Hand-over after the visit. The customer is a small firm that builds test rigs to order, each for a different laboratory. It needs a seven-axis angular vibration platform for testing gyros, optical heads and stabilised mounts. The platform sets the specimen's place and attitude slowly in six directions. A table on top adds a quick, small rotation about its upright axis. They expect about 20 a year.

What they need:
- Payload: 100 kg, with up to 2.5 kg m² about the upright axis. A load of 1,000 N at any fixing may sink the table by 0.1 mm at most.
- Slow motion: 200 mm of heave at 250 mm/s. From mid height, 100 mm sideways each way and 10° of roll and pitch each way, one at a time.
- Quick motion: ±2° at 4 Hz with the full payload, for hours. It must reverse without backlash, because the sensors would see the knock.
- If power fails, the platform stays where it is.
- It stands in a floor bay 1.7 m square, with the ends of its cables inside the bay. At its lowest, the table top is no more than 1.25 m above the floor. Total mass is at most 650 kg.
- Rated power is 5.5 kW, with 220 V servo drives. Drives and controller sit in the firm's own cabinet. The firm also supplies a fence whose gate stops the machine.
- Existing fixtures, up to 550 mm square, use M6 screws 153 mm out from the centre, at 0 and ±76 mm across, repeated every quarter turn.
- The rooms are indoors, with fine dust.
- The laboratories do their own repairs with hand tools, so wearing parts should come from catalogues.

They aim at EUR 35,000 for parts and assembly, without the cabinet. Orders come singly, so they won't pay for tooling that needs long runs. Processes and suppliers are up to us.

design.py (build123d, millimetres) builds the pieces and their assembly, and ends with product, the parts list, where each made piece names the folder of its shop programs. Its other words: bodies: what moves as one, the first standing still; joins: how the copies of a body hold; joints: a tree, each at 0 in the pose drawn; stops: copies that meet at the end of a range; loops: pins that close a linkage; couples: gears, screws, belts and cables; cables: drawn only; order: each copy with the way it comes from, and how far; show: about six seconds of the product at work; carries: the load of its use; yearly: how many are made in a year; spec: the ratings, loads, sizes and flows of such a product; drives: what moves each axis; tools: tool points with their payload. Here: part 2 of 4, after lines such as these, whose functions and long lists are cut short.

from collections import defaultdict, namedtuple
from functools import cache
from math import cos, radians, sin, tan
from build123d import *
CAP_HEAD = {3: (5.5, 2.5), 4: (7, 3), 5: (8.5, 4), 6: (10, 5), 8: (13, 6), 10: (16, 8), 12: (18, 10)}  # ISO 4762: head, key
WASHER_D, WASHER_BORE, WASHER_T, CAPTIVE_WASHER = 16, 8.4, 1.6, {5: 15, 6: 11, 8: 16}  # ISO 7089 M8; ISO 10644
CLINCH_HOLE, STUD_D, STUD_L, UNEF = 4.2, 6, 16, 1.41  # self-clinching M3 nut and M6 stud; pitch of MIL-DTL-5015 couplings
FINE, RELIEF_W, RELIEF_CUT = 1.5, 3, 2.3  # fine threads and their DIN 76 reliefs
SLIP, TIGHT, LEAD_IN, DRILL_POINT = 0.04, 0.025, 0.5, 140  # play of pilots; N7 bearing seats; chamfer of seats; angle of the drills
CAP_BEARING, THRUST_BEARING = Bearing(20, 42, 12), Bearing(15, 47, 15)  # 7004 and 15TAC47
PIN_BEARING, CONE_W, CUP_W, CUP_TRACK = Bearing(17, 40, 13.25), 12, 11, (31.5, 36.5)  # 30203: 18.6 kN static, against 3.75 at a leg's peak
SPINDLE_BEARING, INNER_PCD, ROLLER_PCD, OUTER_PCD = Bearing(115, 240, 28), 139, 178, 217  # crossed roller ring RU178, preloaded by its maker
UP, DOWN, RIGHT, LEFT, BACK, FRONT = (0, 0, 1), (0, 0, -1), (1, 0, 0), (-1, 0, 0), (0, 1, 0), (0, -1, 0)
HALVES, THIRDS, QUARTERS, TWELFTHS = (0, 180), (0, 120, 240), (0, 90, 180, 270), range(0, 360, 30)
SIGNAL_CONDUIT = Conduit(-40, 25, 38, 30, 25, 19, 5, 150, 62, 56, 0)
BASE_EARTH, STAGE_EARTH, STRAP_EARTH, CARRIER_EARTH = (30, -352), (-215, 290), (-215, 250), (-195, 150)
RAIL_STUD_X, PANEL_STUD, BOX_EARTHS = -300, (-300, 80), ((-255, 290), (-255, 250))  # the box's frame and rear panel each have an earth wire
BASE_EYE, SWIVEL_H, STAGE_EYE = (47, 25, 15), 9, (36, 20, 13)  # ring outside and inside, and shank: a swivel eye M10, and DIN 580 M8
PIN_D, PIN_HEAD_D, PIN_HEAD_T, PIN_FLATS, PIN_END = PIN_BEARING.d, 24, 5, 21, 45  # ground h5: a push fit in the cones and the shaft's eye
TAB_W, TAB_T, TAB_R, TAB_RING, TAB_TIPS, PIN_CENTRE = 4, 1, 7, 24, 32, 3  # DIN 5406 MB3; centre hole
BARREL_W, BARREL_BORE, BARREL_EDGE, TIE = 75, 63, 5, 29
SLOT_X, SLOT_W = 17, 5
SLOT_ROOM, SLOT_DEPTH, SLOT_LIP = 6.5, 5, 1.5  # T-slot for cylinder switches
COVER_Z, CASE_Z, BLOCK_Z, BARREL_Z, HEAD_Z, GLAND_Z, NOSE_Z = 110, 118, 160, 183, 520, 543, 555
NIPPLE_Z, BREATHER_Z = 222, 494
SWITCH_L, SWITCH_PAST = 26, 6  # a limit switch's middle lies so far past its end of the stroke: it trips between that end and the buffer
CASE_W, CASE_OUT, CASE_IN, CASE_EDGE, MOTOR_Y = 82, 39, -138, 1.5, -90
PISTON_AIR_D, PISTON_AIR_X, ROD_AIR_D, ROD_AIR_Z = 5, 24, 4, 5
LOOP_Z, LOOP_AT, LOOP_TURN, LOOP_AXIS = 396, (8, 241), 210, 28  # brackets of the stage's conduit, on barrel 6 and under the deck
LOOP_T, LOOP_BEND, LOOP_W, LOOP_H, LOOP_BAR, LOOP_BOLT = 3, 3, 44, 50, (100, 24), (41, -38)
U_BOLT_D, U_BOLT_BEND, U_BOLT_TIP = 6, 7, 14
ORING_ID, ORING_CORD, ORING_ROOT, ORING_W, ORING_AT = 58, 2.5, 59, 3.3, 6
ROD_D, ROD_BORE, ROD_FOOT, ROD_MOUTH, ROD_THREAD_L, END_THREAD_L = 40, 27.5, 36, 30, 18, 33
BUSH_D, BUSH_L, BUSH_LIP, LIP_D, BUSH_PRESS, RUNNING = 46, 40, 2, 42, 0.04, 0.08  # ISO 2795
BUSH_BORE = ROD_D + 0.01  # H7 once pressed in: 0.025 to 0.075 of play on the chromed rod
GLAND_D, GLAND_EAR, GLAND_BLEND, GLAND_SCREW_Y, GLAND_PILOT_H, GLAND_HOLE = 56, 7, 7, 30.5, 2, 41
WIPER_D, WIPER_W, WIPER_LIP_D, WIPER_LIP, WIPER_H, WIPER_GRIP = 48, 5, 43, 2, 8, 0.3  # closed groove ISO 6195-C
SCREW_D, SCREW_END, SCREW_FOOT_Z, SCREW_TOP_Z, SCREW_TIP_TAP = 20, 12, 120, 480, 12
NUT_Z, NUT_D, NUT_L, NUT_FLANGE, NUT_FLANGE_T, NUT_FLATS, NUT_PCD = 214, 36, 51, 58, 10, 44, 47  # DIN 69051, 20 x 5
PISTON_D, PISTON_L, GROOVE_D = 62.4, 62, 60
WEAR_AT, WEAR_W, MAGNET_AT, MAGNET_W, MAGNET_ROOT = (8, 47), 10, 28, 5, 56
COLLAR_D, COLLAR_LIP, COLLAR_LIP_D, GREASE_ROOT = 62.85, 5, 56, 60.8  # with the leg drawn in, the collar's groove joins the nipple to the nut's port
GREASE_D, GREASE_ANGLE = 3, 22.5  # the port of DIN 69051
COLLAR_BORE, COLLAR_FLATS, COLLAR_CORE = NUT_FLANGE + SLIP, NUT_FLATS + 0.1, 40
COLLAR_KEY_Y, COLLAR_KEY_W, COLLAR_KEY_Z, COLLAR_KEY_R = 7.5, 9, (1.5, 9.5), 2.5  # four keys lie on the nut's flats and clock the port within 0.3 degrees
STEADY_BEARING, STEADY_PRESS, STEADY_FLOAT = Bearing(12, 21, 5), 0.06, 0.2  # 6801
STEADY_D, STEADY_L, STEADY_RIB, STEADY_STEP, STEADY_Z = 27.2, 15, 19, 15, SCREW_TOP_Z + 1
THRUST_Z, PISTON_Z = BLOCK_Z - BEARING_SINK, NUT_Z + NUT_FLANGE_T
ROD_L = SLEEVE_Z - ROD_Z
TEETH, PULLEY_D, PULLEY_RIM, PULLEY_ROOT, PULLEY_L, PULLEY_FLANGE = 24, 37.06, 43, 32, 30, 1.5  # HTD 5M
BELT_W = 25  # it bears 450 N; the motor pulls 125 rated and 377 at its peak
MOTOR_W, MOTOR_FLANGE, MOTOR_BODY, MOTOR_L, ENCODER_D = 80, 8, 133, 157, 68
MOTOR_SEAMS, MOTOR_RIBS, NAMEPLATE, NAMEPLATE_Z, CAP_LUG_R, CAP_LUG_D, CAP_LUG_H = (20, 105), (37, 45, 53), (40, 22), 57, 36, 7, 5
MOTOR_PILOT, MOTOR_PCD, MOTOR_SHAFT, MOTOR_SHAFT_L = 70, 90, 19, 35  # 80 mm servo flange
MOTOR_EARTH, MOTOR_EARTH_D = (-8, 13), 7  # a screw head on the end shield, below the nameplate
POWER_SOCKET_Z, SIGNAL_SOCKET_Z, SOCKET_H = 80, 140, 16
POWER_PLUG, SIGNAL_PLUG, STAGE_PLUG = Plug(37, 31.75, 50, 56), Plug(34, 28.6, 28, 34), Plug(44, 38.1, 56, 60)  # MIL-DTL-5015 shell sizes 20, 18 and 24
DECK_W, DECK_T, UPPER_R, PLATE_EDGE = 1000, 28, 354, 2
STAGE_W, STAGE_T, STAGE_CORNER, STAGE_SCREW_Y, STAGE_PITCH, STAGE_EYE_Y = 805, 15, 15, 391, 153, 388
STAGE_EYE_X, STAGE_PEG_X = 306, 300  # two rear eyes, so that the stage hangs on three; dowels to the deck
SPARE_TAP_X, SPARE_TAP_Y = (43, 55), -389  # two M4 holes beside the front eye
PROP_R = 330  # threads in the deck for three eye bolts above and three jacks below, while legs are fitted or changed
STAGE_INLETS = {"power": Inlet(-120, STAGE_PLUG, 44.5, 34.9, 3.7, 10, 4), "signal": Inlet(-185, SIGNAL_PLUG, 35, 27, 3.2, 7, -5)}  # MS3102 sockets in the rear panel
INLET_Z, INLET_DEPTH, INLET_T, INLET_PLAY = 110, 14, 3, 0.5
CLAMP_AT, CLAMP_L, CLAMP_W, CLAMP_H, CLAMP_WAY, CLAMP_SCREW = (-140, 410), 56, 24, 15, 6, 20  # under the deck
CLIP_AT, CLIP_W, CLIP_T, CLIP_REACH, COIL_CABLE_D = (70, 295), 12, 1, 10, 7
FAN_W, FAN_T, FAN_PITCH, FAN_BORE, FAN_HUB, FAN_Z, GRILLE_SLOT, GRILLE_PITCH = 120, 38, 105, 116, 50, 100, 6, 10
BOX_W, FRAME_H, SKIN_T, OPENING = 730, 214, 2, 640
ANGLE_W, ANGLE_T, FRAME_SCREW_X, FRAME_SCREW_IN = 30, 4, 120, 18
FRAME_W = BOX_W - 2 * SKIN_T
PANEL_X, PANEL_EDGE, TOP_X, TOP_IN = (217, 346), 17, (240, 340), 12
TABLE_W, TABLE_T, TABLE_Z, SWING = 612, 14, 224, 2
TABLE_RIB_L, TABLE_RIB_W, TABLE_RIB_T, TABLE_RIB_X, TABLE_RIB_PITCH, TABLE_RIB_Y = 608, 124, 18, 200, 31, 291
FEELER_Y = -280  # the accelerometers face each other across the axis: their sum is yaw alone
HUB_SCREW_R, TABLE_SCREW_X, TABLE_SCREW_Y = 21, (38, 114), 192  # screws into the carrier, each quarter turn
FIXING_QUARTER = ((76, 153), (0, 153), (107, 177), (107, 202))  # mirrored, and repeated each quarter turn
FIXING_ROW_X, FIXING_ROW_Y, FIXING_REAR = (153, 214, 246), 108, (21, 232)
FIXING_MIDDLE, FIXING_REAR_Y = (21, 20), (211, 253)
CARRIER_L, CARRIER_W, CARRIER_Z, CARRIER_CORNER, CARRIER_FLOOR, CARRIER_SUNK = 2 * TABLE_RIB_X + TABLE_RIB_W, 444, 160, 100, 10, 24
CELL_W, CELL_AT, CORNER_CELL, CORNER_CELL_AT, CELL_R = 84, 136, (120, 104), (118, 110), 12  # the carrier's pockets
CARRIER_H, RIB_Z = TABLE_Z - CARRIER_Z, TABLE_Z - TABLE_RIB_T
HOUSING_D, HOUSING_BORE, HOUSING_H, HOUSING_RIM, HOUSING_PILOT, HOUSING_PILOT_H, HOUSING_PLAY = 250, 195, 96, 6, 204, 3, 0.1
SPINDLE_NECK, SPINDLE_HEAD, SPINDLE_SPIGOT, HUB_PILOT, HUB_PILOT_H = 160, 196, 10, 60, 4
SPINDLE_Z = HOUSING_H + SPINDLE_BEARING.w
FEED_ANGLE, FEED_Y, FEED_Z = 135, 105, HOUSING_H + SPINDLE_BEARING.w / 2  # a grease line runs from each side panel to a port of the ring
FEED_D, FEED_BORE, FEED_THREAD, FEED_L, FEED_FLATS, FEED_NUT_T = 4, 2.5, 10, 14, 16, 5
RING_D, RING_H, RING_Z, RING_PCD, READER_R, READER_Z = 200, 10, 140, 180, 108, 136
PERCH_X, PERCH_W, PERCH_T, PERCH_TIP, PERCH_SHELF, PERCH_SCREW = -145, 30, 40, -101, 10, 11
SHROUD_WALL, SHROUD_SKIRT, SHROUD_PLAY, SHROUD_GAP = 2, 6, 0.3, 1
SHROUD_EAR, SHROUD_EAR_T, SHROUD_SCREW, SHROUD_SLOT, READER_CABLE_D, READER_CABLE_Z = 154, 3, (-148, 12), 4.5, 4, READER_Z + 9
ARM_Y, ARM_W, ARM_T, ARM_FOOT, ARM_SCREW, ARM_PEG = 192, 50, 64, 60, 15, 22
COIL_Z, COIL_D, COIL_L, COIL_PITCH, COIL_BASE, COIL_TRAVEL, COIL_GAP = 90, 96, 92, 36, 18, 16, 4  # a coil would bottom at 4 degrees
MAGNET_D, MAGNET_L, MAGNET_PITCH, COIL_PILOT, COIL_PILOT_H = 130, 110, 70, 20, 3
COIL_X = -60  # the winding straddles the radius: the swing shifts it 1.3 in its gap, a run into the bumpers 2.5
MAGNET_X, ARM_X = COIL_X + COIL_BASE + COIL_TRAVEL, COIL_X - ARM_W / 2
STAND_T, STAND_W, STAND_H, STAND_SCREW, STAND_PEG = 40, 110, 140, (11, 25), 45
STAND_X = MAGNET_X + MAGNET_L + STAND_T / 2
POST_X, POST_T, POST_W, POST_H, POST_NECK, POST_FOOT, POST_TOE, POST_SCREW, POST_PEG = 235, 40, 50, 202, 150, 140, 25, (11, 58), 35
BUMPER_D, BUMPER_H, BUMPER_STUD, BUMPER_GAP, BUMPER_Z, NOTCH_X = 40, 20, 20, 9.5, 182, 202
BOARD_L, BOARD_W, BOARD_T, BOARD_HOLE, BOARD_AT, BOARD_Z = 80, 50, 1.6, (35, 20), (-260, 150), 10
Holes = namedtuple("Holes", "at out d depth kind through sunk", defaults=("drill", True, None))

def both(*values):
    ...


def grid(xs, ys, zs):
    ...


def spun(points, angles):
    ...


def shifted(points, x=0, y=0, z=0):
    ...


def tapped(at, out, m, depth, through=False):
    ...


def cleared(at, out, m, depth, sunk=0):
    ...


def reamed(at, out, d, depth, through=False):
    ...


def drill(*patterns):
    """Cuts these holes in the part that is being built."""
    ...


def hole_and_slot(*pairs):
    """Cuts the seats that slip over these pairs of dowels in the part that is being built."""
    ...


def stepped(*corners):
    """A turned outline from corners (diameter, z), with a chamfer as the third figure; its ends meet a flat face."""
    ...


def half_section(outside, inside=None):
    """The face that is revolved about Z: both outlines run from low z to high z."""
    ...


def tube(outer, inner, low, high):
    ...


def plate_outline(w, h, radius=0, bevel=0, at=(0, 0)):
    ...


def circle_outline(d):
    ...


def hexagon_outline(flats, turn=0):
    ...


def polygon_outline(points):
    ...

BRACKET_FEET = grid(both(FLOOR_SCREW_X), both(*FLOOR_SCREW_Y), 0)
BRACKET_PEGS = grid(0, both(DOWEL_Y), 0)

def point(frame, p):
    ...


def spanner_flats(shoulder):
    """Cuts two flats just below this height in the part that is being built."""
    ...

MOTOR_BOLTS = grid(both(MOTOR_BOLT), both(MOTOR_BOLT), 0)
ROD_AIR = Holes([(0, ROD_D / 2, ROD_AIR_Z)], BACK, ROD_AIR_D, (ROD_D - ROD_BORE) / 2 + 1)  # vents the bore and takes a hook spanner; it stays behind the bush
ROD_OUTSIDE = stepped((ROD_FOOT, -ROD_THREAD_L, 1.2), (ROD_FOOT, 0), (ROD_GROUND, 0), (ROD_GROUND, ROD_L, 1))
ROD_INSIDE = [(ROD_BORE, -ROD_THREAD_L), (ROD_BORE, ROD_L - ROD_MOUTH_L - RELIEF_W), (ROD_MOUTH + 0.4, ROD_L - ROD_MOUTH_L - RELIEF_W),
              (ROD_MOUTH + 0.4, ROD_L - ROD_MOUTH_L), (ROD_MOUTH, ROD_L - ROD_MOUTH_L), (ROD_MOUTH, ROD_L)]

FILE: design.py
@cache
def make_rod():  # its bore is honed first, and the outside and both threads are cut true to it
    with BuildPart() as part:
        revolve(half_section(ROD_OUTSIDE, ROD_INSIDE), Axis.Z)
        revolve(tube(ROD_D, ROD_FOOT - RELIEF_CUT, -RELIEF_W, 0), Axis.Z, mode=Mode.SUBTRACT)
        spanner_flats(ROD_L)
        drill(ROD_AIR)
    return part.part


PISTON_OUTSIDE = stepped((COLLAR_LIP_D - 0.2, 0, LEAD_IN), (COLLAR_LIP_D - 0.2, COLLAR_LIP), (PISTON_D, COLLAR_LIP), (PISTON_D, PISTON_L, LEAD_IN))
PISTON_THREAD = (PISTON_L - ROD_THREAD_L - 1, PISTON_L)  # ten turns: they shear at 140 kN, against 7.5 at the motor's peak
PISTON_INSIDE = stepped((NUT_D, 0, -LEAD_IN), (NUT_D, PISTON_L))
PISTON_GROOVES = [*[(GROOVE_D, z, z + WEAR_W) for z in WEAR_AT], (MAGNET_ROOT, MAGNET_AT, MAGNET_AT + MAGNET_W)]
NUT_BOLTS = spun([(0, NUT_PCD / 2, 0)], (-45, 0, 45, 135, 180, 225))
PISTON_TAPS = tapped(NUT_BOLTS, DOWN, 6, 13)
PISTON_AIR = [Holes(grid(both(PISTON_AIR_X), 0, z), out, PISTON_AIR_D, PISTON_L / 2 + 1) for z, out in ((0, DOWN), (PISTON_L, UP))]  # drilled from both ends


@cache
def make_piston():
    with BuildPart() as part:
        revolve(half_section(PISTON_OUTSIDE, PISTON_INSIDE), Axis.Z)
        for groove in PISTON_GROOVES:
            revolve(tube(BARREL_BORE, *groove), Axis.Z, mode=Mode.SUBTRACT)
        drill(PISTON_TAPS, *PISTON_AIR)
    return part.part


COLLAR_L = NUT_FLANGE_T + COLLAR_LIP
COLLAR_OUTSIDE = stepped((COLLAR_D, 0, LEAD_IN), (COLLAR_D, COLLAR_L, LEAD_IN))
COLLAR_INSIDE = stepped((COLLAR_BORE, 0, -LEAD_IN), (COLLAR_BORE, COLLAR_KEY_Z[0]), *[(COLLAR_CORE, z) for z in COLLAR_KEY_Z], (COLLAR_LIP_D, COLLAR_KEY_Z[1]), (COLLAR_LIP_D, COLLAR_L))
COLLAR_GROOVE = ((NUT_FLANGE_T - GREASE_D) / 2 - 0.5, NIPPLE_Z - NUT_Z + 2)


def grease_port(d, angle, depth):
    at, out = spun([(0, d / 2, NUT_FLANGE_T / 2), BACK], [angle])
    return Holes([at], out, GREASE_D, depth)


NUT_PORT = grease_port(NUT_FLANGE, GREASE_ANGLE, NUT_FLANGE / 2)
COLLAR_PORTS = [grease_port(GREASE_ROOT, GREASE_ANGLE + turn, 2) for turn in HALVES]  # it fits either way round; the flange shuts the spare port


def collar_bore_outline():
    """Fits the nut's flange; the piston's air passes between the keys."""
    with BuildSketch() as outline:
        Circle(COLLAR_BORE / 2)
        with Locations(*grid(both(COLLAR_FLATS), both(COLLAR_KEY_Y), 0)):
            Rectangle(COLLAR_FLATS, COLLAR_KEY_W, mode=Mode.SUBTRACT)
        fillet([v for v in outline.vertices() if abs(v.X) > COLLAR_FLATS / 2 + 1 and abs(v.Y) > 1], COLLAR_KEY_R)
    return outline.sketch


@cache
def make_grease_collar():  # its lip is captive between nut and piston; the laminate grows with heat as the barrel does
    with BuildPart() as part:
        revolve(half_section(COLLAR_OUTSIDE, COLLAR_INSIDE), Axis.Z)
        revolve(tube(BARREL_BORE, GREASE_ROOT, *COLLAR_GROOVE), Axis.Z, mode=Mode.SUBTRACT)
        extrude(collar_bore_outline(), NUT_FLANGE_T, mode=Mode.SUBTRACT)
        drill(*COLLAR_PORTS)
    return part.part


STEADY_SEAT, STEADY_ROWS = STEADY_BEARING.D - STEADY_PRESS, (0, STEADY_L - STEADY_BEARING.w)
STEADY_OUTSIDE = stepped((STEADY_D, 0, 1), (STEADY_D, STEADY_L, 1))
STEADY_INSIDE = stepped((STEADY_SEAT, 0, -0.3), (STEADY_SEAT, STEADY_BEARING.w), (STEADY_RIB, STEADY_BEARING.w), (STEADY_RIB, STEADY_ROWS[1]), (STEADY_SEAT, STEADY_ROWS[1]), (STEADY_SEAT, STEADY_L, -0.3))


@cache
def make_screw_steady():  # it only slides in the rod, greased: the screw turns in its two bearings
    with BuildPart() as part:
        revolve(half_section(STEADY_OUTSIDE, STEADY_INSIDE), Axis.Z)
    return part.part


LOOP_HOLES = cleared(grid(both(LOOP_BOLT[0]), LOOP_BOLT[1], LOOP_T), UP, 6, LOOP_T)
LOOP_GLAND_HOLE = Holes([(0, 0, LOOP_AXIS)], BACK, SIGNAL_CONDUIT.thread + 0.5, LOOP_T)


def loop_bar_outline():
    return plate_outline(*LOOP_BAR, radius=LOOP_T, at=(0, LOOP_BOLT[1]))


@cache
def make_loop_bracket():
    with BuildPart() as part:
        with BuildSketch(Plane.YZ) as angle:
            Polygon((LOOP_BOLT[1], 0), (0, 0), (0, LOOP_H), (-LOOP_T, LOOP_H), (-LOOP_T, LOOP_T), (LOOP_BOLT[1], LOOP_T), align=None)
            fillet(angle.vertices().sort_by_distance((0, 0, 0))[0], LOOP_BEND + LOOP_T)
            fillet(angle.vertices().sort_by_distance((-LOOP_T, LOOP_T, 0))[0], LOOP_BEND)
        extrude(amount=LOOP_W / 2, both=True)
        fillet(part.edges().group_by(Axis.Z)[-1].filter_by(Axis.Y), LOOP_T)
        extrude(loop_bar_outline(), LOOP_T)
        drill(LOOP_HOLES, LOOP_GLAND_HOLE)
    return part.part


# ================================================================ deck and shaker
UPPER_SEATS = [Rot(0, 0, a) * Pos(0, -UPPER_R, 0) for a in THIRDS]
STAGE_BOLTS = grid(both(*[STAGE_PITCH * (k + 0.5) for k in range(3)]), both(STAGE_SCREW_Y), 0)
DECK_TAPS = tapped([point(seat, p) for seat in UPPER_SEATS for p in BRACKET_FEET], DOWN, 8, DECK_T, through=True)
DECK_DOWELS = reamed([point(seat, p) for seat in UPPER_SEATS for p in BRACKET_PEGS], DOWN, 8, 10)
DECK_STAGE_TAPS = tapped(shifted(STAGE_BOLTS, z=DECK_T), UP, 8, 18)
STAGE_PEGS, OUTER_BOLTS, INNER_BOLTS = grid(both(STAGE_PEG_X), 0, 0), spun([(OUTER_PCD / 2, 0, 0)], TWELFTHS), spun([(INNER_PCD / 2, 0, 0)], TWELFTHS)
DECK_STAGE_DOWELS = reamed(shifted(STAGE_PEGS, z=DECK_T), UP, 8, 10)
DECK_HOLES = cleared(OUTER_BOLTS[1::2], DOWN, 8, DECK_T)  # these screws draw the spindle housing down on the deck
PROP_TAPS = tapped(spun([(0, PROP_R, 0)], THIRDS), DOWN, 10, DECK_T, through=True)
CLAMP_HOLES = cleared(grid(both(CLAMP_SCREW), 0, -CLAMP_H), DOWN, 6, CLAMP_H)
CLAMP_TAPS = tapped(shifted(CLAMP_HOLES.at, *CLAMP_AT, CLAMP_H), DOWN, 6, 17)
LOOP_SEAT = Pos(*LOOP_AT) * Rot(0, 0, LOOP_TURN) * Rot(0, 180, 0)
LOOP_TAPS = tapped([point(LOOP_SEAT, p) for p in shifted(LOOP_HOLES.at, z=-LOOP_T)], DOWN, 6, 15)


@cache
def make_deck():
    with BuildPart() as part:
        extrude(plate_outline(DECK_W, DECK_W, radius=PLATE_EDGE), DECK_T)
        drill(DECK_TAPS, DECK_DOWELS, DECK_STAGE_TAPS, DECK_STAGE_DOWELS, DECK_HOLES, PROP_TAPS, CLAMP_TAPS, LOOP_TAPS)
    return part.part


STAND_FEET, STAND_PEGS = grid(both(STAND_SCREW[0]), both(STAND_SCREW[1]), 0), grid(0, both(STAND_PEG), 0)
POST_FEET, POST_PEGS = grid(both(POST_SCREW[0]), both(POST_SCREW[1]), 0), grid(0, both(POST_PEG), 0)
PERCH_FEET = grid(PERCH_X, both(PERCH_SCREW), 0)
FRAME_BOLTS = spun(grid(both(FRAME_SCREW_X), FRAME_SCREW_IN - FRAME_W / 2, 0), QUARTERS)
BOARD_HOLES = grid(both(BOARD_HOLE[0]), both(BOARD_HOLE[1]), 0)
STAGE_EYES = [(0, -STAGE_EYE_Y, 0), *grid(both(STAGE_EYE_X), STAGE_EYE_Y, 0)]
STAGE_HOLES = cleared([*STAGE_BOLTS, *DECK_HOLES.at], UP, 8, STAGE_T)
STAGE_SUNK = {name: cleared(shifted(feet, z=-STAGE_T), DOWN, 8, STAGE_T, sunk=8.5) for name, feet in (
    ("housing", OUTER_BOLTS[::2]), ("perch", PERCH_FEET), ("posts", spun(shifted(POST_FEET, POST_X), HALVES)), ("stands", spun(shifted(STAND_FEET, STAND_X, ARM_Y), HALVES)))}
STAGE_POST_DOWELS = reamed(spun(shifted(POST_PEGS, POST_X), HALVES), UP, 8, 10)
STAGE_DOWELS = [reamed(pair, UP, 8, STAGE_T, through=True) for pair in (STAGE_PEGS, *[spun(shifted(STAND_PEGS, STAND_X, ARM_Y), [a]) for a in HALVES])]
STAGE_TAPS = [tapped(STAGE_EYES, UP, 8, STAGE_T, through=True), tapped([*FRAME_BOLTS, *[(*p, 0) for p in (STAGE_EARTH, STRAP_EARTH, *BOX_EARTHS)]], UP, 6, STAGE_T, through=True),
              tapped([*spun([(*CLIP_AT, 0)], HALVES), *grid(SPARE_TAP_X, SPARE_TAP_Y, 0)], UP, 4, 9), tapped(shifted(BOARD_HOLES, *BOARD_AT), UP, 3, 8)]


def stage_outline():
    return plate_outline(STAGE_W, STAGE_W, bevel=STAGE_CORNER)


@cache
def make_stage_plate():
    with BuildPart() as part:
        extrude(stage_outline(), -STAGE_T)
        revolve(half_section(stepped((HOUSING_PILOT, -HOUSING_PILOT_H - 0.5), (HOUSING_PILOT, 0, -LEAD_IN))), Axis.Z, mode=Mode.SUBTRACT)
        drill(STAGE_HOLES, *STAGE_SUNK.values(), STAGE_POST_DOWELS, *STAGE_TAPS)
        hole_and_slot(*STAGE_DOWELS)
    return part.part


TOP_PANEL_X, LOW_PANEL_X = both(0, *PANEL_X), both(*PANEL_X)
RAIL_WAYS = grid(both(FRAME_SCREW_X), FRAME_SCREW_IN, 0)
TOP_RAIL_HOLES = [tapped(grid(TOP_PANEL_X, 0, PANEL_EDGE), FRONT, 4, ANGLE_T, through=True), tapped(grid(both(0, *TOP_X), TOP_IN, 0), DOWN, 4, ANGLE_T, through=True),
                  Holes(RAIL_WAYS, DOWN, 12, ANGLE_T)]  # the last lets a driver down to the bottom rail
BOTTOM_RAIL_HOLES = [tapped(grid(LOW_PANEL_X, 0, PANEL_EDGE), FRONT, 4, ANGLE_T, through=True), cleared(RAIL_WAYS, DOWN, 6, ANGLE_T),
                     Holes([(RAIL_STUD_X, FRAME_SCREW_IN, 0)], DOWN, STUD_D, ANGLE_T)]  # the left rail takes the earth stud


def angle_section():
    return polygon_outline([(0, 0), (ANGLE_W, 0), (ANGLE_W, ANGLE_T), (ANGLE_T, ANGLE_T), (ANGLE_T, ANGLE_W), (0, ANGLE_W)])


def rail(holes):
    with BuildPart() as part:
        extrude(Plane.YZ * angle_section(), FRAME_W / 2, both=True)
        for side in (1, -1):
            split(bisect_by=Plane((side * FRAME_W / 2, 0, 0), z_dir=(side, 1, 0)), keep=Keep.BOTTOM)
        drill(*holes)
    return part.part


@cache
def make_top_rail():
    return rail(TOP_RAIL_HOLES)


@cache
def make_bottom_rail():
    return rail(BOTTOM_RAIL_HOLES)


FRAME_POST_L = FRAME_H - 2 * ANGLE_W


@cache
def make_frame_post():
    with BuildPart() as part:
        extrude(angle_section(), FRAME_POST_L)
    return part.part


PANEL_HOLES = cleared([*grid(TOP_PANEL_X, FRAME_H - PANEL_EDGE, SKIN_T), *grid(LOW_PANEL_X, PANEL_EDGE, SKIN_T)], UP, 4, SKIN_T)
TOP_HOLES = cleared([*grid(both(0, *TOP_X), both(FRAME_W / 2 - TOP_IN), SKIN_T), *grid(both(FRAME_W / 2 - TOP_IN), 0, SKIN_T)], UP, 4, SKIN_T)


def panel_outline(width):
    return plate_outline(width, FRAME_H, at=(0, FRAME_H / 2))


def inlet_bolts(inlet, z):
    return grid(both(inlet.pitch / 2), both(inlet.pitch / 2), z)


FAN_BOLTS = grid(both(FAN_PITCH / 2), both(FAN_PITCH / 2), 0)
FAN_HOLES = cleared(shifted(FAN_BOLTS, -ARM_Y, FAN_Z, SKIN_T), UP, 4, SKIN_T)
FEED_HOLE = Holes([(-FEED_Y, FEED_Z, SKIN_T)], UP, FEED_THREAD + 0.5, SKIN_T)


@cache
def make_front_panel():
    with BuildPart() as part:
        extrude(panel_outline(FRAME_W), SKIN_T)
        drill(PANEL_HOLES)
    return part.part


@cache
def make_rear_panel():
    with BuildPart() as part:
        add(make_front_panel())
        for inlet in STAGE_INLETS.values():
            drill(Holes([(-inlet.x, INLET_Z, SKIN_T)], UP, inlet.plug.thread + INLET_PLAY, SKIN_T))
            drill(Holes(shifted(inlet_bolts(inlet, SKIN_T), -inlet.x, INLET_Z), UP, CLINCH_HOLE, SKIN_T))
        drill(Holes([(-PANEL_STUD[0], PANEL_STUD[1], SKIN_T)], UP, STUD_D, SKIN_T))
    return part.part


@cache
def make_side_panel():
    with BuildPart() as part:
        extrude(panel_outline(BOX_W), SKIN_T)
        with BuildSketch(Pos(-ARM_Y, FAN_Z)):  # a fan blows filtered air in here, along a coil; it leaves round the table and keeps dust out there
            for y in both(*range(GRILLE_PITCH // 2, FAN_BORE // 2 - GRILLE_SLOT, GRILLE_PITCH)):
                with Locations((0, y)):
                    Rectangle(round((FAN_BORE**2 - (2 * abs(y) + GRILLE_SLOT) ** 2) ** 0.5), GRILLE_SLOT)
        extrude(amount=SKIN_T, mode=Mode.SUBTRACT)
        drill(PANEL_HOLES, FAN_HOLES, FEED_HOLE)
    return part.part


@cache
def make_top_cover():
    with BuildPart() as part:
        extrude(plate_outline(BOX_W, BOX_W, radius=1), SKIN_T)
        extrude(plate_outline(OPENING, OPENING, radius=3), SKIN_T, mode=Mode.SUBTRACT)
        drill(TOP_HOLES)
    return part.part


TABLE_RIB_BOLTS = grid(both(TABLE_RIB_PITCH / 2, 1.5 * TABLE_RIB_PITCH), both(TABLE_RIB_Y), 0)
FIXINGS = spun([p for x, y in FIXING_QUARTER for p in grid(both(x), y, TABLE_T)], QUARTERS)
TABLE_SUNK = [cleared(at, UP, 6, TABLE_T, sunk=6.5) for at in (
    [*spun([(HUB_SCREW_R, 0, TABLE_T)], QUARTERS), *grid(both(*TABLE_SCREW_X), both(TABLE_SCREW_Y), TABLE_T)], grid(both(TABLE_SCREW_Y), both(*TABLE_SCREW_X), TABLE_T))]  # the second set passes through the ribs
FIXING_ROWS = [*grid(both(*FIXING_ROW_X), both(FIXING_ROW_Y), TABLE_T), *grid(both(*FIXING_ROW_X[1:]), 0, TABLE_T), *grid(0, FIXING_REAR_Y, TABLE_T),
               *[p for x, y in (FIXING_MIDDLE, FIXING_REAR) for p in grid(both(x), y, TABLE_T)]]
TABLE_FIXINGS = tapped([*FIXINGS, *FIXING_ROWS], UP, 6, TABLE_T, through=True)
TABLE_RIB_TAPS = tapped([(c + x, y, TABLE_T) for c in both(TABLE_RIB_X) for x, y, _ in TABLE_RIB_BOLTS], UP, 8, TABLE_T, through=True)
TABLE_DOWELS = reamed(grid(0, both(TABLE_SCREW_Y), 0), DOWN, 8, 9)


@cache
def make_table():
    with BuildPart() as part:
        extrude(plate_outline(TABLE_W, TABLE_W, radius=PLATE_EDGE), TABLE_T)
        drill(*TABLE_SUNK, TABLE_FIXINGS, TABLE_RIB_TAPS)
        hole_and_slot(TABLE_DOWELS)
    return part.part


TABLE_RIB_HOLES = [cleared(TABLE_RIB_BOLTS, DOWN, 8, TABLE_RIB_T), cleared(grid(TABLE_SCREW_Y - TABLE_RIB_X, both(*TABLE_SCREW_X), 0), DOWN, 6, TABLE_RIB_T)]
FEELER_TAP = tapped([(TABLE_RIB_W / 2, FEELER_Y, TABLE_RIB_T / 2)], RIGHT, 5, 8)


@cache
def make_table_rib():
    with BuildPart() as part:
        extrude(plate_outline(TABLE_RIB_W, TABLE_RIB_L), TABLE_RIB_T)
        drill(*TABLE_RIB_HOLES, FEELER_TAP)
    return part.part


ARM_BOLTS, ARM_PEGS = shifted(grid(both(ARM_SCREW), both(ARM_SCREW), CARRIER_Z), ARM_X), grid(ARM_X, both(ARM_PEG), CARRIER_Z)
CARRIER_STEP = TABLE_RIB_X - TABLE_RIB_W / 2 - 1
CARRIER_HUB_HOLES = cleared(shifted(INNER_BOLTS, z=TABLE_Z), UP, 8, CARRIER_H, sunk=CARRIER_SUNK)
CARRIER_ARM_HOLES = cleared(spun(shifted(ARM_BOLTS, y=ARM_Y, z=CARRIER_H), HALVES), UP, 8, CARRIER_H, sunk=CARRIER_SUNK)
CARRIER_ARM_DOWELS = reamed(spun(shifted(ARM_PEGS, y=ARM_Y), HALVES), DOWN, 8, 10)
CARRIER_TAPS = [tapped(shifted(holes.at, z=z - TABLE_T), UP, 6, 17) for holes, z in zip(TABLE_SUNK, (TABLE_Z, RIB_Z))]
CARRIER_DOWELS = reamed(shifted(TABLE_DOWELS.at, z=TABLE_Z), UP, 8, 12)
CARRIER_EARTH_TAP = tapped([(*CARRIER_EARTH, CARRIER_Z)], DOWN, 6, 14)
CARRIER_SEAT = stepped((HUB_PILOT, CARRIER_Z, -LEAD_IN), (HUB_PILOT, CARRIER_Z + HUB_PILOT_H + 0.5))


def carrier_outline():
    return plate_outline(CARRIER_L, CARRIER_W, bevel=CARRIER_CORNER)


def cell_outlines():
    return [*[plate_outline(CELL_W, CELL_W, radius=CELL_R, at=p[:2]) for p in spun([(CELL_AT, 0, 0)], QUARTERS)],
            *[plate_outline(*CORNER_CELL, radius=CELL_R, at=p[:2]) for p in grid(both(CORNER_CELL_AT[0]), both(CORNER_CELL_AT[1]), 0)]]


def notch_outline(side):
    """Straddles a stop post and its two bumpers."""
    length = CARRIER_L / 2 + CELL_R + 1 - NOTCH_X
    return plate_outline(length, POST_W + 2 * (BUMPER_H + BUMPER_GAP), radius=CELL_R, at=(side * (NOTCH_X + length / 2), 0))


@cache
def make_carrier():  # the shaker's armature: 1000 N at the table's outer fixings bends it 0.06
    with BuildPart() as part:
        extrude(Pos(0, 0, CARRIER_Z) * carrier_outline(), CARRIER_H)
        for side in (1, -1):
            extrude(Pos(side * (CARRIER_STEP + CARRIER_L / 2), 0, RIB_Z) * plate_outline(CARRIER_L, CARRIER_W), TABLE_RIB_T, mode=Mode.SUBTRACT)
            extrude(notch_outline(side), TABLE_Z, mode=Mode.SUBTRACT)
        for cell in cell_outlines():
            extrude(Pos(0, 0, CARRIER_Z + CARRIER_FLOOR) * cell, CARRIER_H, mode=Mode.SUBTRACT)
        revolve(half_section(CARRIER_SEAT), Axis.Z, mode=Mode.SUBTRACT)
        drill(CARRIER_HUB_HOLES, CARRIER_ARM_HOLES, CARRIER_ARM_DOWELS, *CARRIER_TAPS, CARRIER_DOWELS, CARRIER_EARTH_TAP)
    return part.part


HOUSING_TOP, HOUSING_SEAT = HOUSING_H + HOUSING_RIM, SPINDLE_BEARING.D + 0.02
HOUSING_OUTSIDE = stepped((HOUSING_PILOT - HOUSING_PLAY, -HOUSING_PILOT_H, LEAD_IN), (HOUSING_PILOT - HOUSING_PLAY, 0), (HOUSING_D, 0, LEAD_IN), (HOUSING_D, HOUSING_TOP, LEAD_IN))
HOUSING_INSIDE = stepped((HOUSING_BORE, -HOUSING_PILOT_H), (HOUSING_BORE, HOUSING_H), (HOUSING_SEAT, HOUSING_H), (HOUSING_SEAT, HOUSING_TOP, -1))
HOUSING_TAPS = [tapped(OUTER_BOLTS, DOWN, 8, 20), tapped(shifted(OUTER_BOLTS, z=HOUSING_H), UP, 8, 20)]


@cache
def make_spindle_housing():
    with BuildPart() as part:
        revolve(half_section(HOUSING_OUTSIDE, HOUSING_INSIDE), Axis.Z)
        drill(*HOUSING_TAPS)
    return part.part

SPINDLE_OUTSIDE = stepped((SPINDLE_BEARING.d - 0.02, SPINDLE_Z - SPINDLE_SPIGOT, 1), (SPINDLE_BEARING.d - 0.02, SPINDLE_Z), (SPINDLE_NECK, SPINDLE_Z, 1), (SPINDLE_NECK, RING_Z + RING_H),
                          (SPINDLE_HEAD, RING_Z + RING_H, LEAD_IN), (SPINDLE_HEAD, CARRIER_Z, LEAD_IN), (HUB_PILOT - SLIP, CARRIER_Z), (HUB_PILOT - SLIP, CARRIER_Z + HUB_PILOT_H, LEAD_IN))
SPINDLE_HOLES = cleared(shifted(INNER_BOLTS, z=CARRIER_Z), UP, 8, CARRIER_Z - SPINDLE_Z)
RING_HOLES = cleared(spun([(RING_PCD / 2, 0, 0)], THIRDS), DOWN, 4, RING_H)
RING_TAPS = tapped(shifted(RING_HOLES.at, z=RING_Z + RING_H), DOWN, 4, CARRIER_Z - RING_Z - RING_H, through=True)


@cache
def make_spindle():
    with BuildPart() as part:
        revolve(half_section(SPINDLE_OUTSIDE), Axis.Z)
        drill(SPINDLE_HOLES, RING_TAPS)
    return part.part


def bolt_square(x, pitch):
    return grid(x, both(pitch / 2), [COIL_Z - pitch / 2, COIL_Z + pitch / 2])


def pilot_seat(x, out):
    """Bores the seat of a coil's or magnet's pilot in the part that is being built."""
    seat = Solid.revolve(half_section(stepped((COIL_PILOT, -COIL_PILOT_H - 0.5), (COIL_PILOT, 0, -LEAD_IN))).face(), 360, Axis.Z)
    with Locations(Plane((x, 0, COIL_Z), z_dir=out)):
        add(seat, mode=Mode.SUBTRACT)


READER_TAPS, PERCH_TAPS = tapped(grid(-READER_R, both(12), READER_Z), UP, 3, PERCH_SHELF, through=True), tapped(PERCH_FEET, DOWN, 8, 18)
SHROUD_TAPS = tapped(grid(SHROUD_SCREW[0], both(SHROUD_SCREW[1]), READER_Z), UP, 4, 9)
ARM_TAPS, ARM_DOWELS = tapped(ARM_BOLTS, UP, 8, 18), reamed(ARM_PEGS, UP, 8, 11)
ARM_HOLES = cleared(bolt_square(COIL_X - ARM_W, COIL_PITCH), LEFT, 6, ARM_W, sunk=24)
STAND_TAPS, STAND_DOWELS = tapped(STAND_FEET, DOWN, 8, 18), reamed(STAND_PEGS, DOWN, 8, 10)
STAND_HOLES = cleared(bolt_square(STAND_T / 2, MAGNET_PITCH), RIGHT, 8, STAND_T)
POST_TAPS, POST_DOWELS = tapped(POST_FEET, DOWN, 8, 18), reamed(POST_PEGS, DOWN, 8, 11)
BUMPER_TAPS = [tapped([(0, side * POST_W / 2, BUMPER_Z)], (0, side, 0), 8, POST_W / 2, through=True) for side in (1, -1)]


def perch_outline():
    back, front, under = PERCH_X - PERCH_W / 2, PERCH_X + PERCH_W / 2, READER_Z - PERCH_SHELF
    with BuildSketch(Plane.XZ) as outline:
        Polygon((back, 0), (front, 0), (front, under), (PERCH_TIP, under), (PERCH_TIP, READER_Z), (back, READER_Z), align=None)
        fillet(outline.vertices().sort_by_distance((front, under, 0))[0], CELL_R)
    return outline.sketch


@cache
def make_head_perch():
    with BuildPart() as part:
        extrude(perch_outline(), PERCH_T / 2, both=True)
        drill(READER_TAPS, PERCH_TAPS, SHROUD_TAPS)
    return part.part


SHROUD_HOLES = cleared(shifted(SHROUD_TAPS.at, z=SHROUD_EAR_T), UP, 4, SHROUD_EAR_T)


@cache
def make_encoder_shroud():
    """Sits on the bearing's outer ring and closes round the spindle's head: ring and read head lie out of the fans' air"""
    d, low, top = SPINDLE_BEARING.D, SPINDLE_Z - SHROUD_SKIRT, CARRIER_Z - SHROUD_GAP
    skirt, bore, lip, ledge = d + 2 * SHROUD_PLAY, d - 2 * SHROUD_WALL, SPINDLE_HEAD + 2 * SHROUD_GAP, SPINDLE_Z + SHROUD_WALL
    with BuildPart() as part:
        extrude(Pos(-SHROUD_EAR / 2, 0, READER_Z) * plate_outline(SHROUD_EAR, PERCH_T, radius=4), SHROUD_EAR_T)
        extrude(circle_outline(bore), top, mode=Mode.SUBTRACT)
        revolve(half_section([(skirt + 2 * SHROUD_WALL, low), (skirt + 2 * SHROUD_WALL, ledge), (d, ledge), (d, top)],
                             stepped((skirt, low, -LEAD_IN), (skirt, SPINDLE_Z), (bore, SPINDLE_Z), (bore, top - SHROUD_WALL), (lip, top - SHROUD_WALL), (lip, top))), Axis.Z)
        for width, height in ((PERCH_T + 2 * SHROUD_PLAY, READER_Z), (SHROUD_SLOT, READER_CABLE_Z + SHROUD_SLOT / 2)):  # it drops over the perch and the head's cable
            extrude(plate_outline(d, width, at=(-d / 2, 0)), height, mode=Mode.SUBTRACT)
        drill(SHROUD_HOLES)
    return part.part


@cache
def make_coil_arm():
    with BuildPart() as part:
        extrude(Pos(ARM_X, 0, ARM_FOOT) * plate_outline(ARM_W, ARM_T), CARRIER_Z - ARM_FOOT)
        pilot_seat(COIL_X, RIGHT)
        drill(ARM_TAPS, ARM_HOLES)
        hole_and_slot(ARM_DOWELS)
    return part.part


@cache
def make_magnet_stand():
    with BuildPart() as part:
        extrude(plate_outline(STAND_T, STAND_W), STAND_H)
        pilot_seat(-STAND_T / 2, LEFT)
        drill(STAND_TAPS, STAND_DOWELS, STAND_HOLES)
    return part.part


POST_FLANK = [(POST_FOOT / 2, 0), (POST_FOOT / 2, POST_TOE), (POST_W / 2, POST_NECK), (POST_W / 2, POST_H)]


def post_outline():
    with BuildSketch(Plane.YZ) as outline:
        Polygon(*POST_FLANK, *[(-y, z) for y, z in reversed(POST_FLANK)], align=None)
        fillet([v for v in outline.vertices() if abs(v.Y - POST_NECK) < 0.01], 2 * CELL_R)
    return outline.sketch


@cache
def make_stop_post():
    with BuildPart() as part:
        extrude(post_outline(), POST_T / 2, both=True)
        drill(POST_TAPS, *BUMPER_TAPS)
        hole_and_slot(POST_DOWELS)
    return part.part


@cache
def make_junction_board():
    with BuildPart() as part:
        extrude(plate_outline(BOARD_L, BOARD_W), BOARD_T)
        drill(Holes(BOARD_HOLES, DOWN, 3.2, BOARD_T))
    return part.part


# ================================================================ bought parts
@cache
def make_ring(outer, inner, height):
    with BuildPart() as part:
        revolve(tube(outer, inner, 0, height), Axis.Z)
    return part.part


@cache
def make_cap_screw(m, length, low=False):
    (head, key), height = CAP_HEAD[m], 0.6 * m if low else m
    with BuildPart() as part:
        revolve(half_section(stepped((m, -length), (m, 0), (head, 0), (head, height, 0.1 * m))), Axis.Z)
        with BuildSketch(Plane.XY.offset(height)):
            RegularPolygon(key / 2, 6, major_radius=False)
        extrude(amount=-0.55 * height, mode=Mode.SUBTRACT)
    return part.part


@cache
def make_hex_nut(m, flats, height):
    corners = flats / cos(radians(30))
    with BuildPart() as part:
        revolve(half_section([(flats, 0), (corners + 0.1, m / 10), (corners + 0.1, height - m / 10), (flats, height)], [(m, 0), (m, height)]), Axis.Z)
        extrude(hexagon_outline(flats), height, mode=Mode.INTERSECT)
    return part.part


@cache
def make_hex_bolt(m, length, flats, height):
    with BuildPart() as part:
        add(make_hex_nut(m, flats, height))
        revolve(half_section(stepped((m, -length, LEAD_IN), (m, height))), Axis.Z)
    return part.part


@cache
def make_toothed_nut():  # the washer's teeth aren't drawn
    with BuildPart() as part:
        revolve(tube(CAPTIVE_WASHER[6], 6, 0, 1), Axis.Z)
        with Locations((0, 0, 1)):
            add(make_hex_nut(6, 10, 5))
    return part.part


@cache
def make_clinch_nut():
    with BuildPart() as part:
        revolve(half_section([(CLINCH_HOLE, -0.9), (CLINCH_HOLE, 0), (6.3, 0), (6.3, 1.5)], [(3, -0.9), (3, 1.5)]), Axis.Z)
    return part.part


@cache
def make_earth_stud():
    with BuildPart() as part:
        revolve(half_section(stepped((STUD_D, 0), (STUD_D, STUD_L, 0.6))), Axis.Z)
    return part.part


@cache
def make_u_bolt():
    x, back = LOOP_BOLT[0], -BARREL_W - U_BOLT_D / 2
    with BuildPart() as part:
        with BuildLine(Plane.XZ) as path:
            FilletPolyline((-x, U_BOLT_TIP), (-x, back), (x, back), (x, U_BOLT_TIP), radius=U_BOLT_BEND)
        sweep(Pos(-x, 0, U_BOLT_TIP) * circle_outline(U_BOLT_D), path.line)
    return part.part


@cache
def make_washer_screw(m, length):
    with BuildPart() as part:
        extrude(circle_outline(CAPTIVE_WASHER[m]), WASHER_T)
        with Locations((0, 0, WASHER_T)):
            add(make_cap_screw(m, length))
    return part.part


@cache
def make_pan_screw(m, length):
    head, height = {3: (5.6, 2.4), 4: (8, 3.1)}[m]
    with BuildPart() as part:
        revolve(half_section([(m, -length), (m, 0), (head, 0), (head, 0.45 * height), (0.6 * head, height)]), Axis.Z)
        with BuildSketch(Plane.XY.offset(height)):
            Rectangle(head / 2, m / 5)
            Rectangle(m / 5, head / 2)
        extrude(amount=-height / 2, mode=Mode.SUBTRACT)
    return part.part


@cache
def make_set_screw(m, length):
    with BuildPart() as part:
        revolve(half_section(stepped((m, -length, 0.45), (m, 0))), Axis.Z)
        with BuildSketch():
            RegularPolygon(m / 4, 6, major_radius=False)
        extrude(amount=-m / 2, mode=Mode.SUBTRACT)
    return part.part


@cache
def make_dowel(d, length):
    with BuildPart() as part:
        revolve(half_section(stepped((d, 0, d / 10), (d, length, d / 10))), Axis.Z)
    return part.part


@cache
def make_race(bearing, inner):
    """One ring of a ball bearing; the row of balls is drawn with the inner one."""
    d, D, w = bearing
    land, lip, track = d + 0.36 * (D - d), D - 0.3 * (D - d), D - 0.2 * (D - d)
    with BuildPart() as part:
        if inner:
            balls = [(land, 0.2 * w), (lip - 0.1, 0.25 * w), (track - 0.1, 0.4 * w), (track - 0.1, 0.6 * w), (lip - 0.1, 0.75 * w), (land, 0.8 * w)]
            revolve(half_section([(land, 0), *balls, (land, w)], stepped((d, 0, -0.3), (d, w, -0.3))), Axis.Z)
        else:
            revolve(half_section(stepped((D, 0, 0.3), (D, w, 0.3)), [(lip, 0), (lip, 0.25 * w), (track, 0.4 * w), (track, 0.6 * w), (lip, 0.75 * w), (lip, w)]), Axis.Z)
    return part.part


@cache
def make_pin_race(inner):
    """Cup or cone of the tapered roller bearing; rollers and Nilos ring are drawn with the cone"""
    (d, D, w), (narrow, wide) = PIN_BEARING, CUP_TRACK
    nose = w - CONE_W
    with BuildPart() as part:
        if inner:
            rollers = [(narrow + (wide - narrow) * nose / CUP_W - 0.04, nose), (wide - 0.04, CUP_W + 0.05)]
            revolve(half_section([*rollers, (D - 1, CUP_W + 0.05), (D - 1, w - 1), (TAB_RING + 2, w)], [(d, nose), (d, w)]), Axis.Z)
        else:
            revolve(half_section(stepped((D, 0, LEAD_IN), (D, CUP_W)), [(narrow, 0), (wide, CUP_W)]), Axis.Z)
    return part.part


SPINDLE_RING_TAPS = tapped(INNER_BOLTS, DOWN, 8, SPINDLE_BEARING.w, through=True)
SPINDLE_RING_HOLES = cleared(shifted(OUTER_BOLTS, z=SPINDLE_BEARING.w), UP, 8, SPINDLE_BEARING.w, sunk=8.6)
FEED_WAYS = spun([RIGHT], [FEED_ANGLE + turn for turn in HALVES])
FEED_TAPS = [tapped([tuple(Vector(out) * SPINDLE_BEARING.D / 2 + Vector(0, 0, FEED_Z - HOUSING_H))], out, 6, 8) for out in FEED_WAYS]


@cache
def make_spindle_race(inner):
    """One ring of the crossed roller bearing; the rollers are drawn with the inner one."""
    d, D, w = SPINDLE_BEARING
    track = [(ROLLER_PCD, 0), (ROLLER_PCD, 0.25 * w), (ROLLER_PCD + 0.5 * w, 0.5 * w), (ROLLER_PCD, 0.75 * w), (ROLLER_PCD, w)]
    with BuildPart() as part:
        if inner:
            revolve(half_section([(size - 0.1, z) for size, z in track], [(d, 0), (d, w)]), Axis.Z)
        else:
            revolve(half_section([(D, 0), (D, w)], track), Axis.Z)
            drill(*FEED_TAPS, *[Holes(port.at, port.out, GREASE_D, (D - ROLLER_PCD) / 2) for port in FEED_TAPS])
        drill(SPINDLE_RING_TAPS if inner else SPINDLE_RING_HOLES)
    return part.part


@cache
def make_tab_washer():
    tab = TAB_W - 0.2
    with BuildPart() as part:
        with BuildSketch():
            Circle(TAB_RING / 2 + TAB_T)
            for k in range(1, 11):
                Rectangle(TAB_TIPS / 2, tab, align=(Align.MIN, Align.CENTER), rotation=360 * k / 11)
            Circle(PIN_D / 2 + 0.05, mode=Mode.SUBTRACT)
            with Locations((TAB_R + 1, 0)):
                Rectangle(2, tab)
        extrude(amount=TAB_T)
        extrude(plate_outline(TAB_T, tab, at=((TAB_RING + TAB_T) / 2 + 0.1, 0)), TAB_T + 3)  # the tab that is bent into the nut
    return part.part


@cache
def make_lock_nut(m, outer, height):  # DIN 981
    with BuildPart() as part:
        revolve(half_section(stepped((outer, 0, 1.5), (outer, height, 0.3)), [(m, 0), (m, height)]), Axis.Z)
        with BuildSketch():
            with PolarLocations(outer / 2, 4):
                Rectangle(4, 4)
        extrude(amount=height, mode=Mode.SUBTRACT)
    return part.part


@cache
def make_lip_seal(shaft, outer, height):
    with BuildPart() as part:
        revolve(half_section([(outer, 0), (outer, height)], [(outer - 3, 0), (outer - 3, height - 3), (shaft + 2, height - 3), (shaft, height - 4), (shaft, height - 2), (shaft + 1, height)]), Axis.Z)
    return part.part


@cache
def make_rod_wiper():
    """As moulded: its outer lip presses on the groove and both inner lips on the rod; the scraping one stands out through the gland."""
    heel, lip, middle = WIPER_W - 0.2, ROD_D - WIPER_GRIP, (WIPER_D + ROD_D) / 2
    outside = [(WIPER_D + WIPER_GRIP, 0), (WIPER_D, heel), (WIPER_LIP_D - 0.4, heel), (ROD_D + 1, WIPER_H)]
    inside = [(WIPER_D - 2, 0), (middle + 1, 2), (middle - 1, 2), (ROD_D + 2, 0), (lip, 0.3), (GLAND_HOLE, 3), (GLAND_HOLE, WIPER_W), (lip, WIPER_H)]
    with BuildPart() as part:
        revolve(half_section(outside, inside), Axis.Z)
    return part.part


@cache
def make_rod_bush():
    with BuildPart() as part:
        outside = stepped((BUSH_D + BUSH_PRESS, 0, LEAD_IN), (BUSH_D + BUSH_PRESS, BUSH_L, LEAD_IN))
        revolve(half_section(outside, stepped((BUSH_BORE, 0, -LEAD_IN), (BUSH_BORE, BUSH_L, -LEAD_IN))), Axis.Z)
    return part.part


@cache
def make_o_ring():
    with BuildPart() as part:
        Torus((ORING_ID + ORING_CORD) / 2, ORING_CORD / 2)
    return part.part


@cache
def make_eye_bolt(m):
    outer, inner, shank = STAGE_EYE
    with BuildPart() as part:
        revolve(half_section([(m, -shank), (m, 0), (inner, 0), (inner, 0.3 * m), (1.3 * m, 0.75 * m)]), Axis.Z)
        with Locations(Plane.XZ.shift_origin((0, 0, outer / 2 + 1))):
            Torus((outer + inner) / 4, (outer - inner) / 4)
    return part.part


@cache
def make_swivel_eye(m):
    """It turns on its screw into the line of the sling."""
    (outer, inner, _), head = BASE_EYE, CAP_HEAD[m][0] + 0.4
    with BuildPart() as part:
        revolve(half_section([(inner, 0), (inner, SWIVEL_H / 2), (2 * m, SWIVEL_H)]), Axis.Z)
        with Locations(Plane.XZ.shift_origin((0, 0, outer / 2 + 1))):
            Torus((outer + inner) / 4, (outer - inner) / 4)
        revolve(half_section([(m + 0.2, 0), (m + 0.2, SWIVEL_H), (head, SWIVEL_H), (head, outer / 2)]), Axis.Z, mode=Mode.SUBTRACT)
    return part.part


def keyseat(shaft, key, low, high):
    """Outline of a DIN 6885 key on the +X side of its shaft, at the depth of the seat."""
    with BuildSketch(Plane((shaft / 2 - 0.6 * key, 0, (low + high) / 2), x_dir=UP, z_dir=RIGHT)) as outline:
        SlotOverall(high - low, key)
    return outline.sketch


KEY_SPAN = (SCREW_FOOT_Z + 5, SCREW_FOOT_Z + 25)
LOCK_Z, SCREW_TIP_Z = SCREW_FOOT_Z + PULLEY_L, STEADY_Z + STEADY_L + STEADY_FLOAT


@cache
def make_key(shaft, key):
    with BuildPart() as part:
        extrude(keyseat(shaft, key, *KEY_SPAN), key)
    return part.part


@cache
def make_ball_screw():
    shoulder = THRUST_Z + 2 * THRUST_BEARING.w
    with BuildPart() as part:
        revolve(half_section(stepped((SCREW_END, SCREW_FOOT_Z, LEAD_IN), (SCREW_END, LOCK_Z), (THRUST_BEARING.d, LOCK_Z), (THRUST_BEARING.d, shoulder), (SCREW_D, shoulder),
                                     (SCREW_D, SCREW_TOP_Z), (STEADY_STEP, SCREW_TOP_Z), (STEADY_STEP, STEADY_Z), (STEADY_BEARING.d, STEADY_Z), (STEADY_BEARING.d, SCREW_TIP_Z, LEAD_IN))), Axis.Z)
        extrude(keyseat(SCREW_END, 4, *KEY_SPAN), 4, mode=Mode.SUBTRACT)
        drill(tapped([(0, 0, SCREW_TIP_Z)], UP, 5, SCREW_TIP_TAP))
    return part.part


@cache
def make_ball_nut():
    with BuildPart() as part:
        revolve(half_section(stepped((NUT_FLANGE, 0), (NUT_FLANGE, NUT_FLANGE_T), (NUT_D - SLIP, NUT_FLANGE_T), (NUT_D - SLIP, NUT_L, LEAD_IN)), [(SCREW_D + 0.1, 0), (SCREW_D + 0.1, NUT_L)]), Axis.Z)
        extrude(plate_outline(NUT_FLATS, 2 * NUT_FLANGE), NUT_L, mode=Mode.INTERSECT)
        drill(cleared(NUT_BOLTS, DOWN, 6, NUT_FLANGE_T), NUT_PORT)
    return part.part


SET_SCREW_Z = sum(KEY_SPAN) / 2 - SCREW_FOOT_Z  # it sinks below the root of a tooth gap


@cache
def make_pulley(shaft, key, open_end=False):
    """The motor's pulley has no flange at its free end, so that it slides into the belt."""
    with BuildPart() as part:
        with BuildSketch():
            Circle(PULLEY_D / 2)
            with PolarLocations(PULLEY_D / 2 - 0.6, TEETH):
                RegularPolygon(1.6, 6, mode=Mode.SUBTRACT)
        extrude(amount=PULLEY_L)
        for z in (PULLEY_L - PULLEY_FLANGE, *([] if open_end else [0])):
            extrude(Pos(0, 0, z) * circle_outline(PULLEY_RIM), PULLEY_FLANGE)
        revolve(half_section([(shaft, 0), (shaft, PULLEY_L)]), Axis.Z, mode=Mode.SUBTRACT)
        extrude(plate_outline(key, key, at=(shaft / 2 - 0.1 * key + 0.2, 0)), PULLEY_L, mode=Mode.SUBTRACT)
        drill(tapped([(0, PULLEY_RIM / 2, SET_SCREW_Z)], BACK, 4, PULLEY_RIM / 2, through=True))
    return part.part


@cache
def make_belt():  # its back only, without the teeth
    with BuildPart() as part:
        with BuildSketch():
            with Locations((0, MOTOR_Y / 2)):
                SlotCenterToCenter(-MOTOR_Y, PULLEY_D + 3.5, rotation=90)
                SlotCenterToCenter(-MOTOR_Y, PULLEY_D, rotation=90, mode=Mode.SUBTRACT)
        extrude(amount=BELT_W)
    return part.part


def rotor_outline(play=0):
    return [(MOTOR_SHAFT + play, -MOTOR_SHAFT_L), (MOTOR_SHAFT + play, 18 - play), (40 + play, 18 - play), (40 + play, 95 + play), (12 + play, 95 + play), (12 + play, MOTOR_L - 10 + play)]


@cache
def make_servo_motor():
    half = MOTOR_W / 2
    with BuildPart() as part:
        extrude(plate_outline(MOTOR_W, MOTOR_W, bevel=4), MOTOR_FLANGE)
        for width, length in ((MOTOR_W, MOTOR_SEAMS[0]), (MOTOR_W - 2, MOTOR_BODY)):  # end shield and stator
            with BuildSketch():
                Rectangle(width, width)
                with Locations(*grid(both(half), both(half), 0)):
                    RectangleRounded(31, 31, 7, mode=Mode.SUBTRACT)
                if width < MOTOR_W:
                    with Locations(*spun(grid(both(16, 20), half - 1, 0), QUARTERS)):
                        RegularPolygon(1, 4, mode=Mode.SUBTRACT)
                    for angle in (quarter + rib for quarter in QUARTERS for rib in MOTOR_RIBS):
                        Rectangle(half - 1, 2, align=(Align.MIN, Align.CENTER), rotation=angle)
            extrude(amount=length)
        with BuildSketch(*[Plane.XY.offset(z) for z in MOTOR_SEAMS]):  # seams of the end shield and the brake housing
            Rectangle(MOTOR_W, MOTOR_W)
            RectangleRounded(MOTOR_W - 4, MOTOR_W - 4, 37, mode=Mode.SUBTRACT)
        extrude(amount=1, mode=Mode.SUBTRACT)
        extrude(Plane((1 - half, 0, NAMEPLATE_Z), x_dir=UP, z_dir=LEFT) * plate_outline(*NAMEPLATE), 0.5)
        extrude(Plane((-half, *MOTOR_EARTH), z_dir=LEFT) * circle_outline(MOTOR_EARTH_D), 2)
        revolve(half_section(stepped((ENCODER_D, MOTOR_BODY), (ENCODER_D, MOTOR_L, 2))), Axis.Z)
        for d, height in ((CAP_LUG_D, CAP_LUG_H), (CAP_HEAD[3][0], CAP_LUG_H + 3)):  # lugs and screw heads of the encoder's cap
            with BuildSketch(Plane.XY.offset(MOTOR_BODY)):
                with PolarLocations(CAP_LUG_R, 4, 45):
                    Circle(d / 2)
            extrude(amount=height)
        revolve(half_section(stepped((MOTOR_PILOT, -3, LEAD_IN), (MOTOR_PILOT, 0))), Axis.Z)
        for z, plug, root in ((POWER_SOCKET_Z, POWER_PLUG, 3), (SIGNAL_SOCKET_Z, SIGNAL_PLUG, 12)):
            with BuildSketch(Plane((0, root - half, z), x_dir=RIGHT, z_dir=FRONT)):
                RectangleRounded(plug.d + 2, plug.d, 3)
            extrude(amount=root + SOCKET_H / 2)
            with BuildSketch(Plane((0, -half, z), z_dir=FRONT)):
                Circle(plug.thread / 2)
            extrude(amount=SOCKET_H + 6)
        revolve(half_section(rotor_outline(0.2)), Axis.Z, mode=Mode.SUBTRACT)
        drill(cleared(MOTOR_BOLTS, DOWN, 6, MOTOR_FLANGE))
    return part.part


@cache
def make_servo_rotor():
    with BuildPart() as part:
        revolve(half_section(rotor_outline()), Axis.Z)
        extrude(keyseat(MOTOR_SHAFT, 6, *[z - BLOCK_Z for z in KEY_SPAN]), 6, mode=Mode.SUBTRACT)
    return part.part


@cache
def make_plug(plug):
    """Right-angle MS plug: its coupling nut along Z, its cable clamp toward +X."""
    d, coupling, reach, tail = plug
    with BuildPart() as part:
        revolve(half_section(stepped((d, -6, 1), (d, 9, 1), (d - 5, 9), (d - 5, 12), (d - 2, 12), (d - 2, reach / 2 + 2, 1), (d - 6, reach / 2 + 2), (d - 6, reach))), Axis.Z)
        with Locations((0, 0, reach)):
            Sphere(d / 2 - 2, rotation=(0, 90, 0))
        clamp = Solid.revolve(half_section(stepped((d - 7, 0), (d - 7, 0.45 * tail), (d - 4, 0.45 * tail), (d - 4, 0.7 * tail), (d - 14, 0.85 * tail), (d - 14, tail, 1))).face(), 360, Axis.Z)
        with Locations(Plane((0, 0, reach), z_dir=RIGHT)):
            add(clamp)
        revolve(half_section([(coupling, -6), (coupling, 6)]), Axis.Z, mode=Mode.SUBTRACT)
    return part.part


@cache
def make_grease_nipple():
    with BuildPart() as part:
        with BuildSketch():
            RegularPolygon(6, 6, major_radius=False)
        extrude(amount=3)
        revolve(half_section([(6, -5), (6, 3), (10, 3), (9, 4.5)], [(2, -5), (2, 2.5), (6, 4.5)]), Axis.Z)
        Hole(1)
    return part.part


@cache
def make_feed_union():
    with BuildPart() as part:
        extrude(hexagon_outline(10), 5)
        revolve(half_section(stepped((6, -6, LEAD_IN), (6, 5), (9, 5), (9, FEED_L, 1))), Axis.Z)
        Hole(FEED_BORE / 2)
    return part.part


@cache
def make_feed_nipple():
    with BuildPart() as part:
        extrude(hexagon_outline(FEED_FLATS), 4)
        revolve(half_section(stepped((FEED_THREAD, -FEED_L, LEAD_IN), (FEED_THREAD, 4), (4.8, 6), (4.8, 9), (6.5, 10), (6.5, 12), (4, FEED_L))), Axis.Z)
        Hole(FEED_BORE / 2)
    return part.part


FEELER_L, READER_L, READER_H = 8, 34, 17
SWITCH_TAP = tapped([(0, 0, SWITCH_L - 5)], BACK, 3, SLOT_DEPTH - 0.5, through=True)


@cache
def make_breather():
    with BuildPart() as part:
        extrude(hexagon_outline(12), 4)
        revolve(tube(6, 3.5, -5, 0), Axis.Z)
        extrude(Pos(0, 0, 3.5) * circle_outline(9), 0.5, mode=Mode.SUBTRACT)  # face of the porous disc
    return part.part


@cache
def make_limit_switch():
    """Its grub screw bears on the slot's floor and lifts its shoulders against the lips."""
    depth = SWITCH_TAP.depth
    with BuildPart() as part:
        extrude(plate_outline(SLOT_W - 0.2, depth, at=(0, -depth / 2)), SWITCH_L)
        extrude(plate_outline(SLOT_ROOM - 0.2, depth - SLOT_LIP, at=(0, -(depth + SLOT_LIP) / 2)), SWITCH_L)
        drill(SWITCH_TAP)
    return part.part
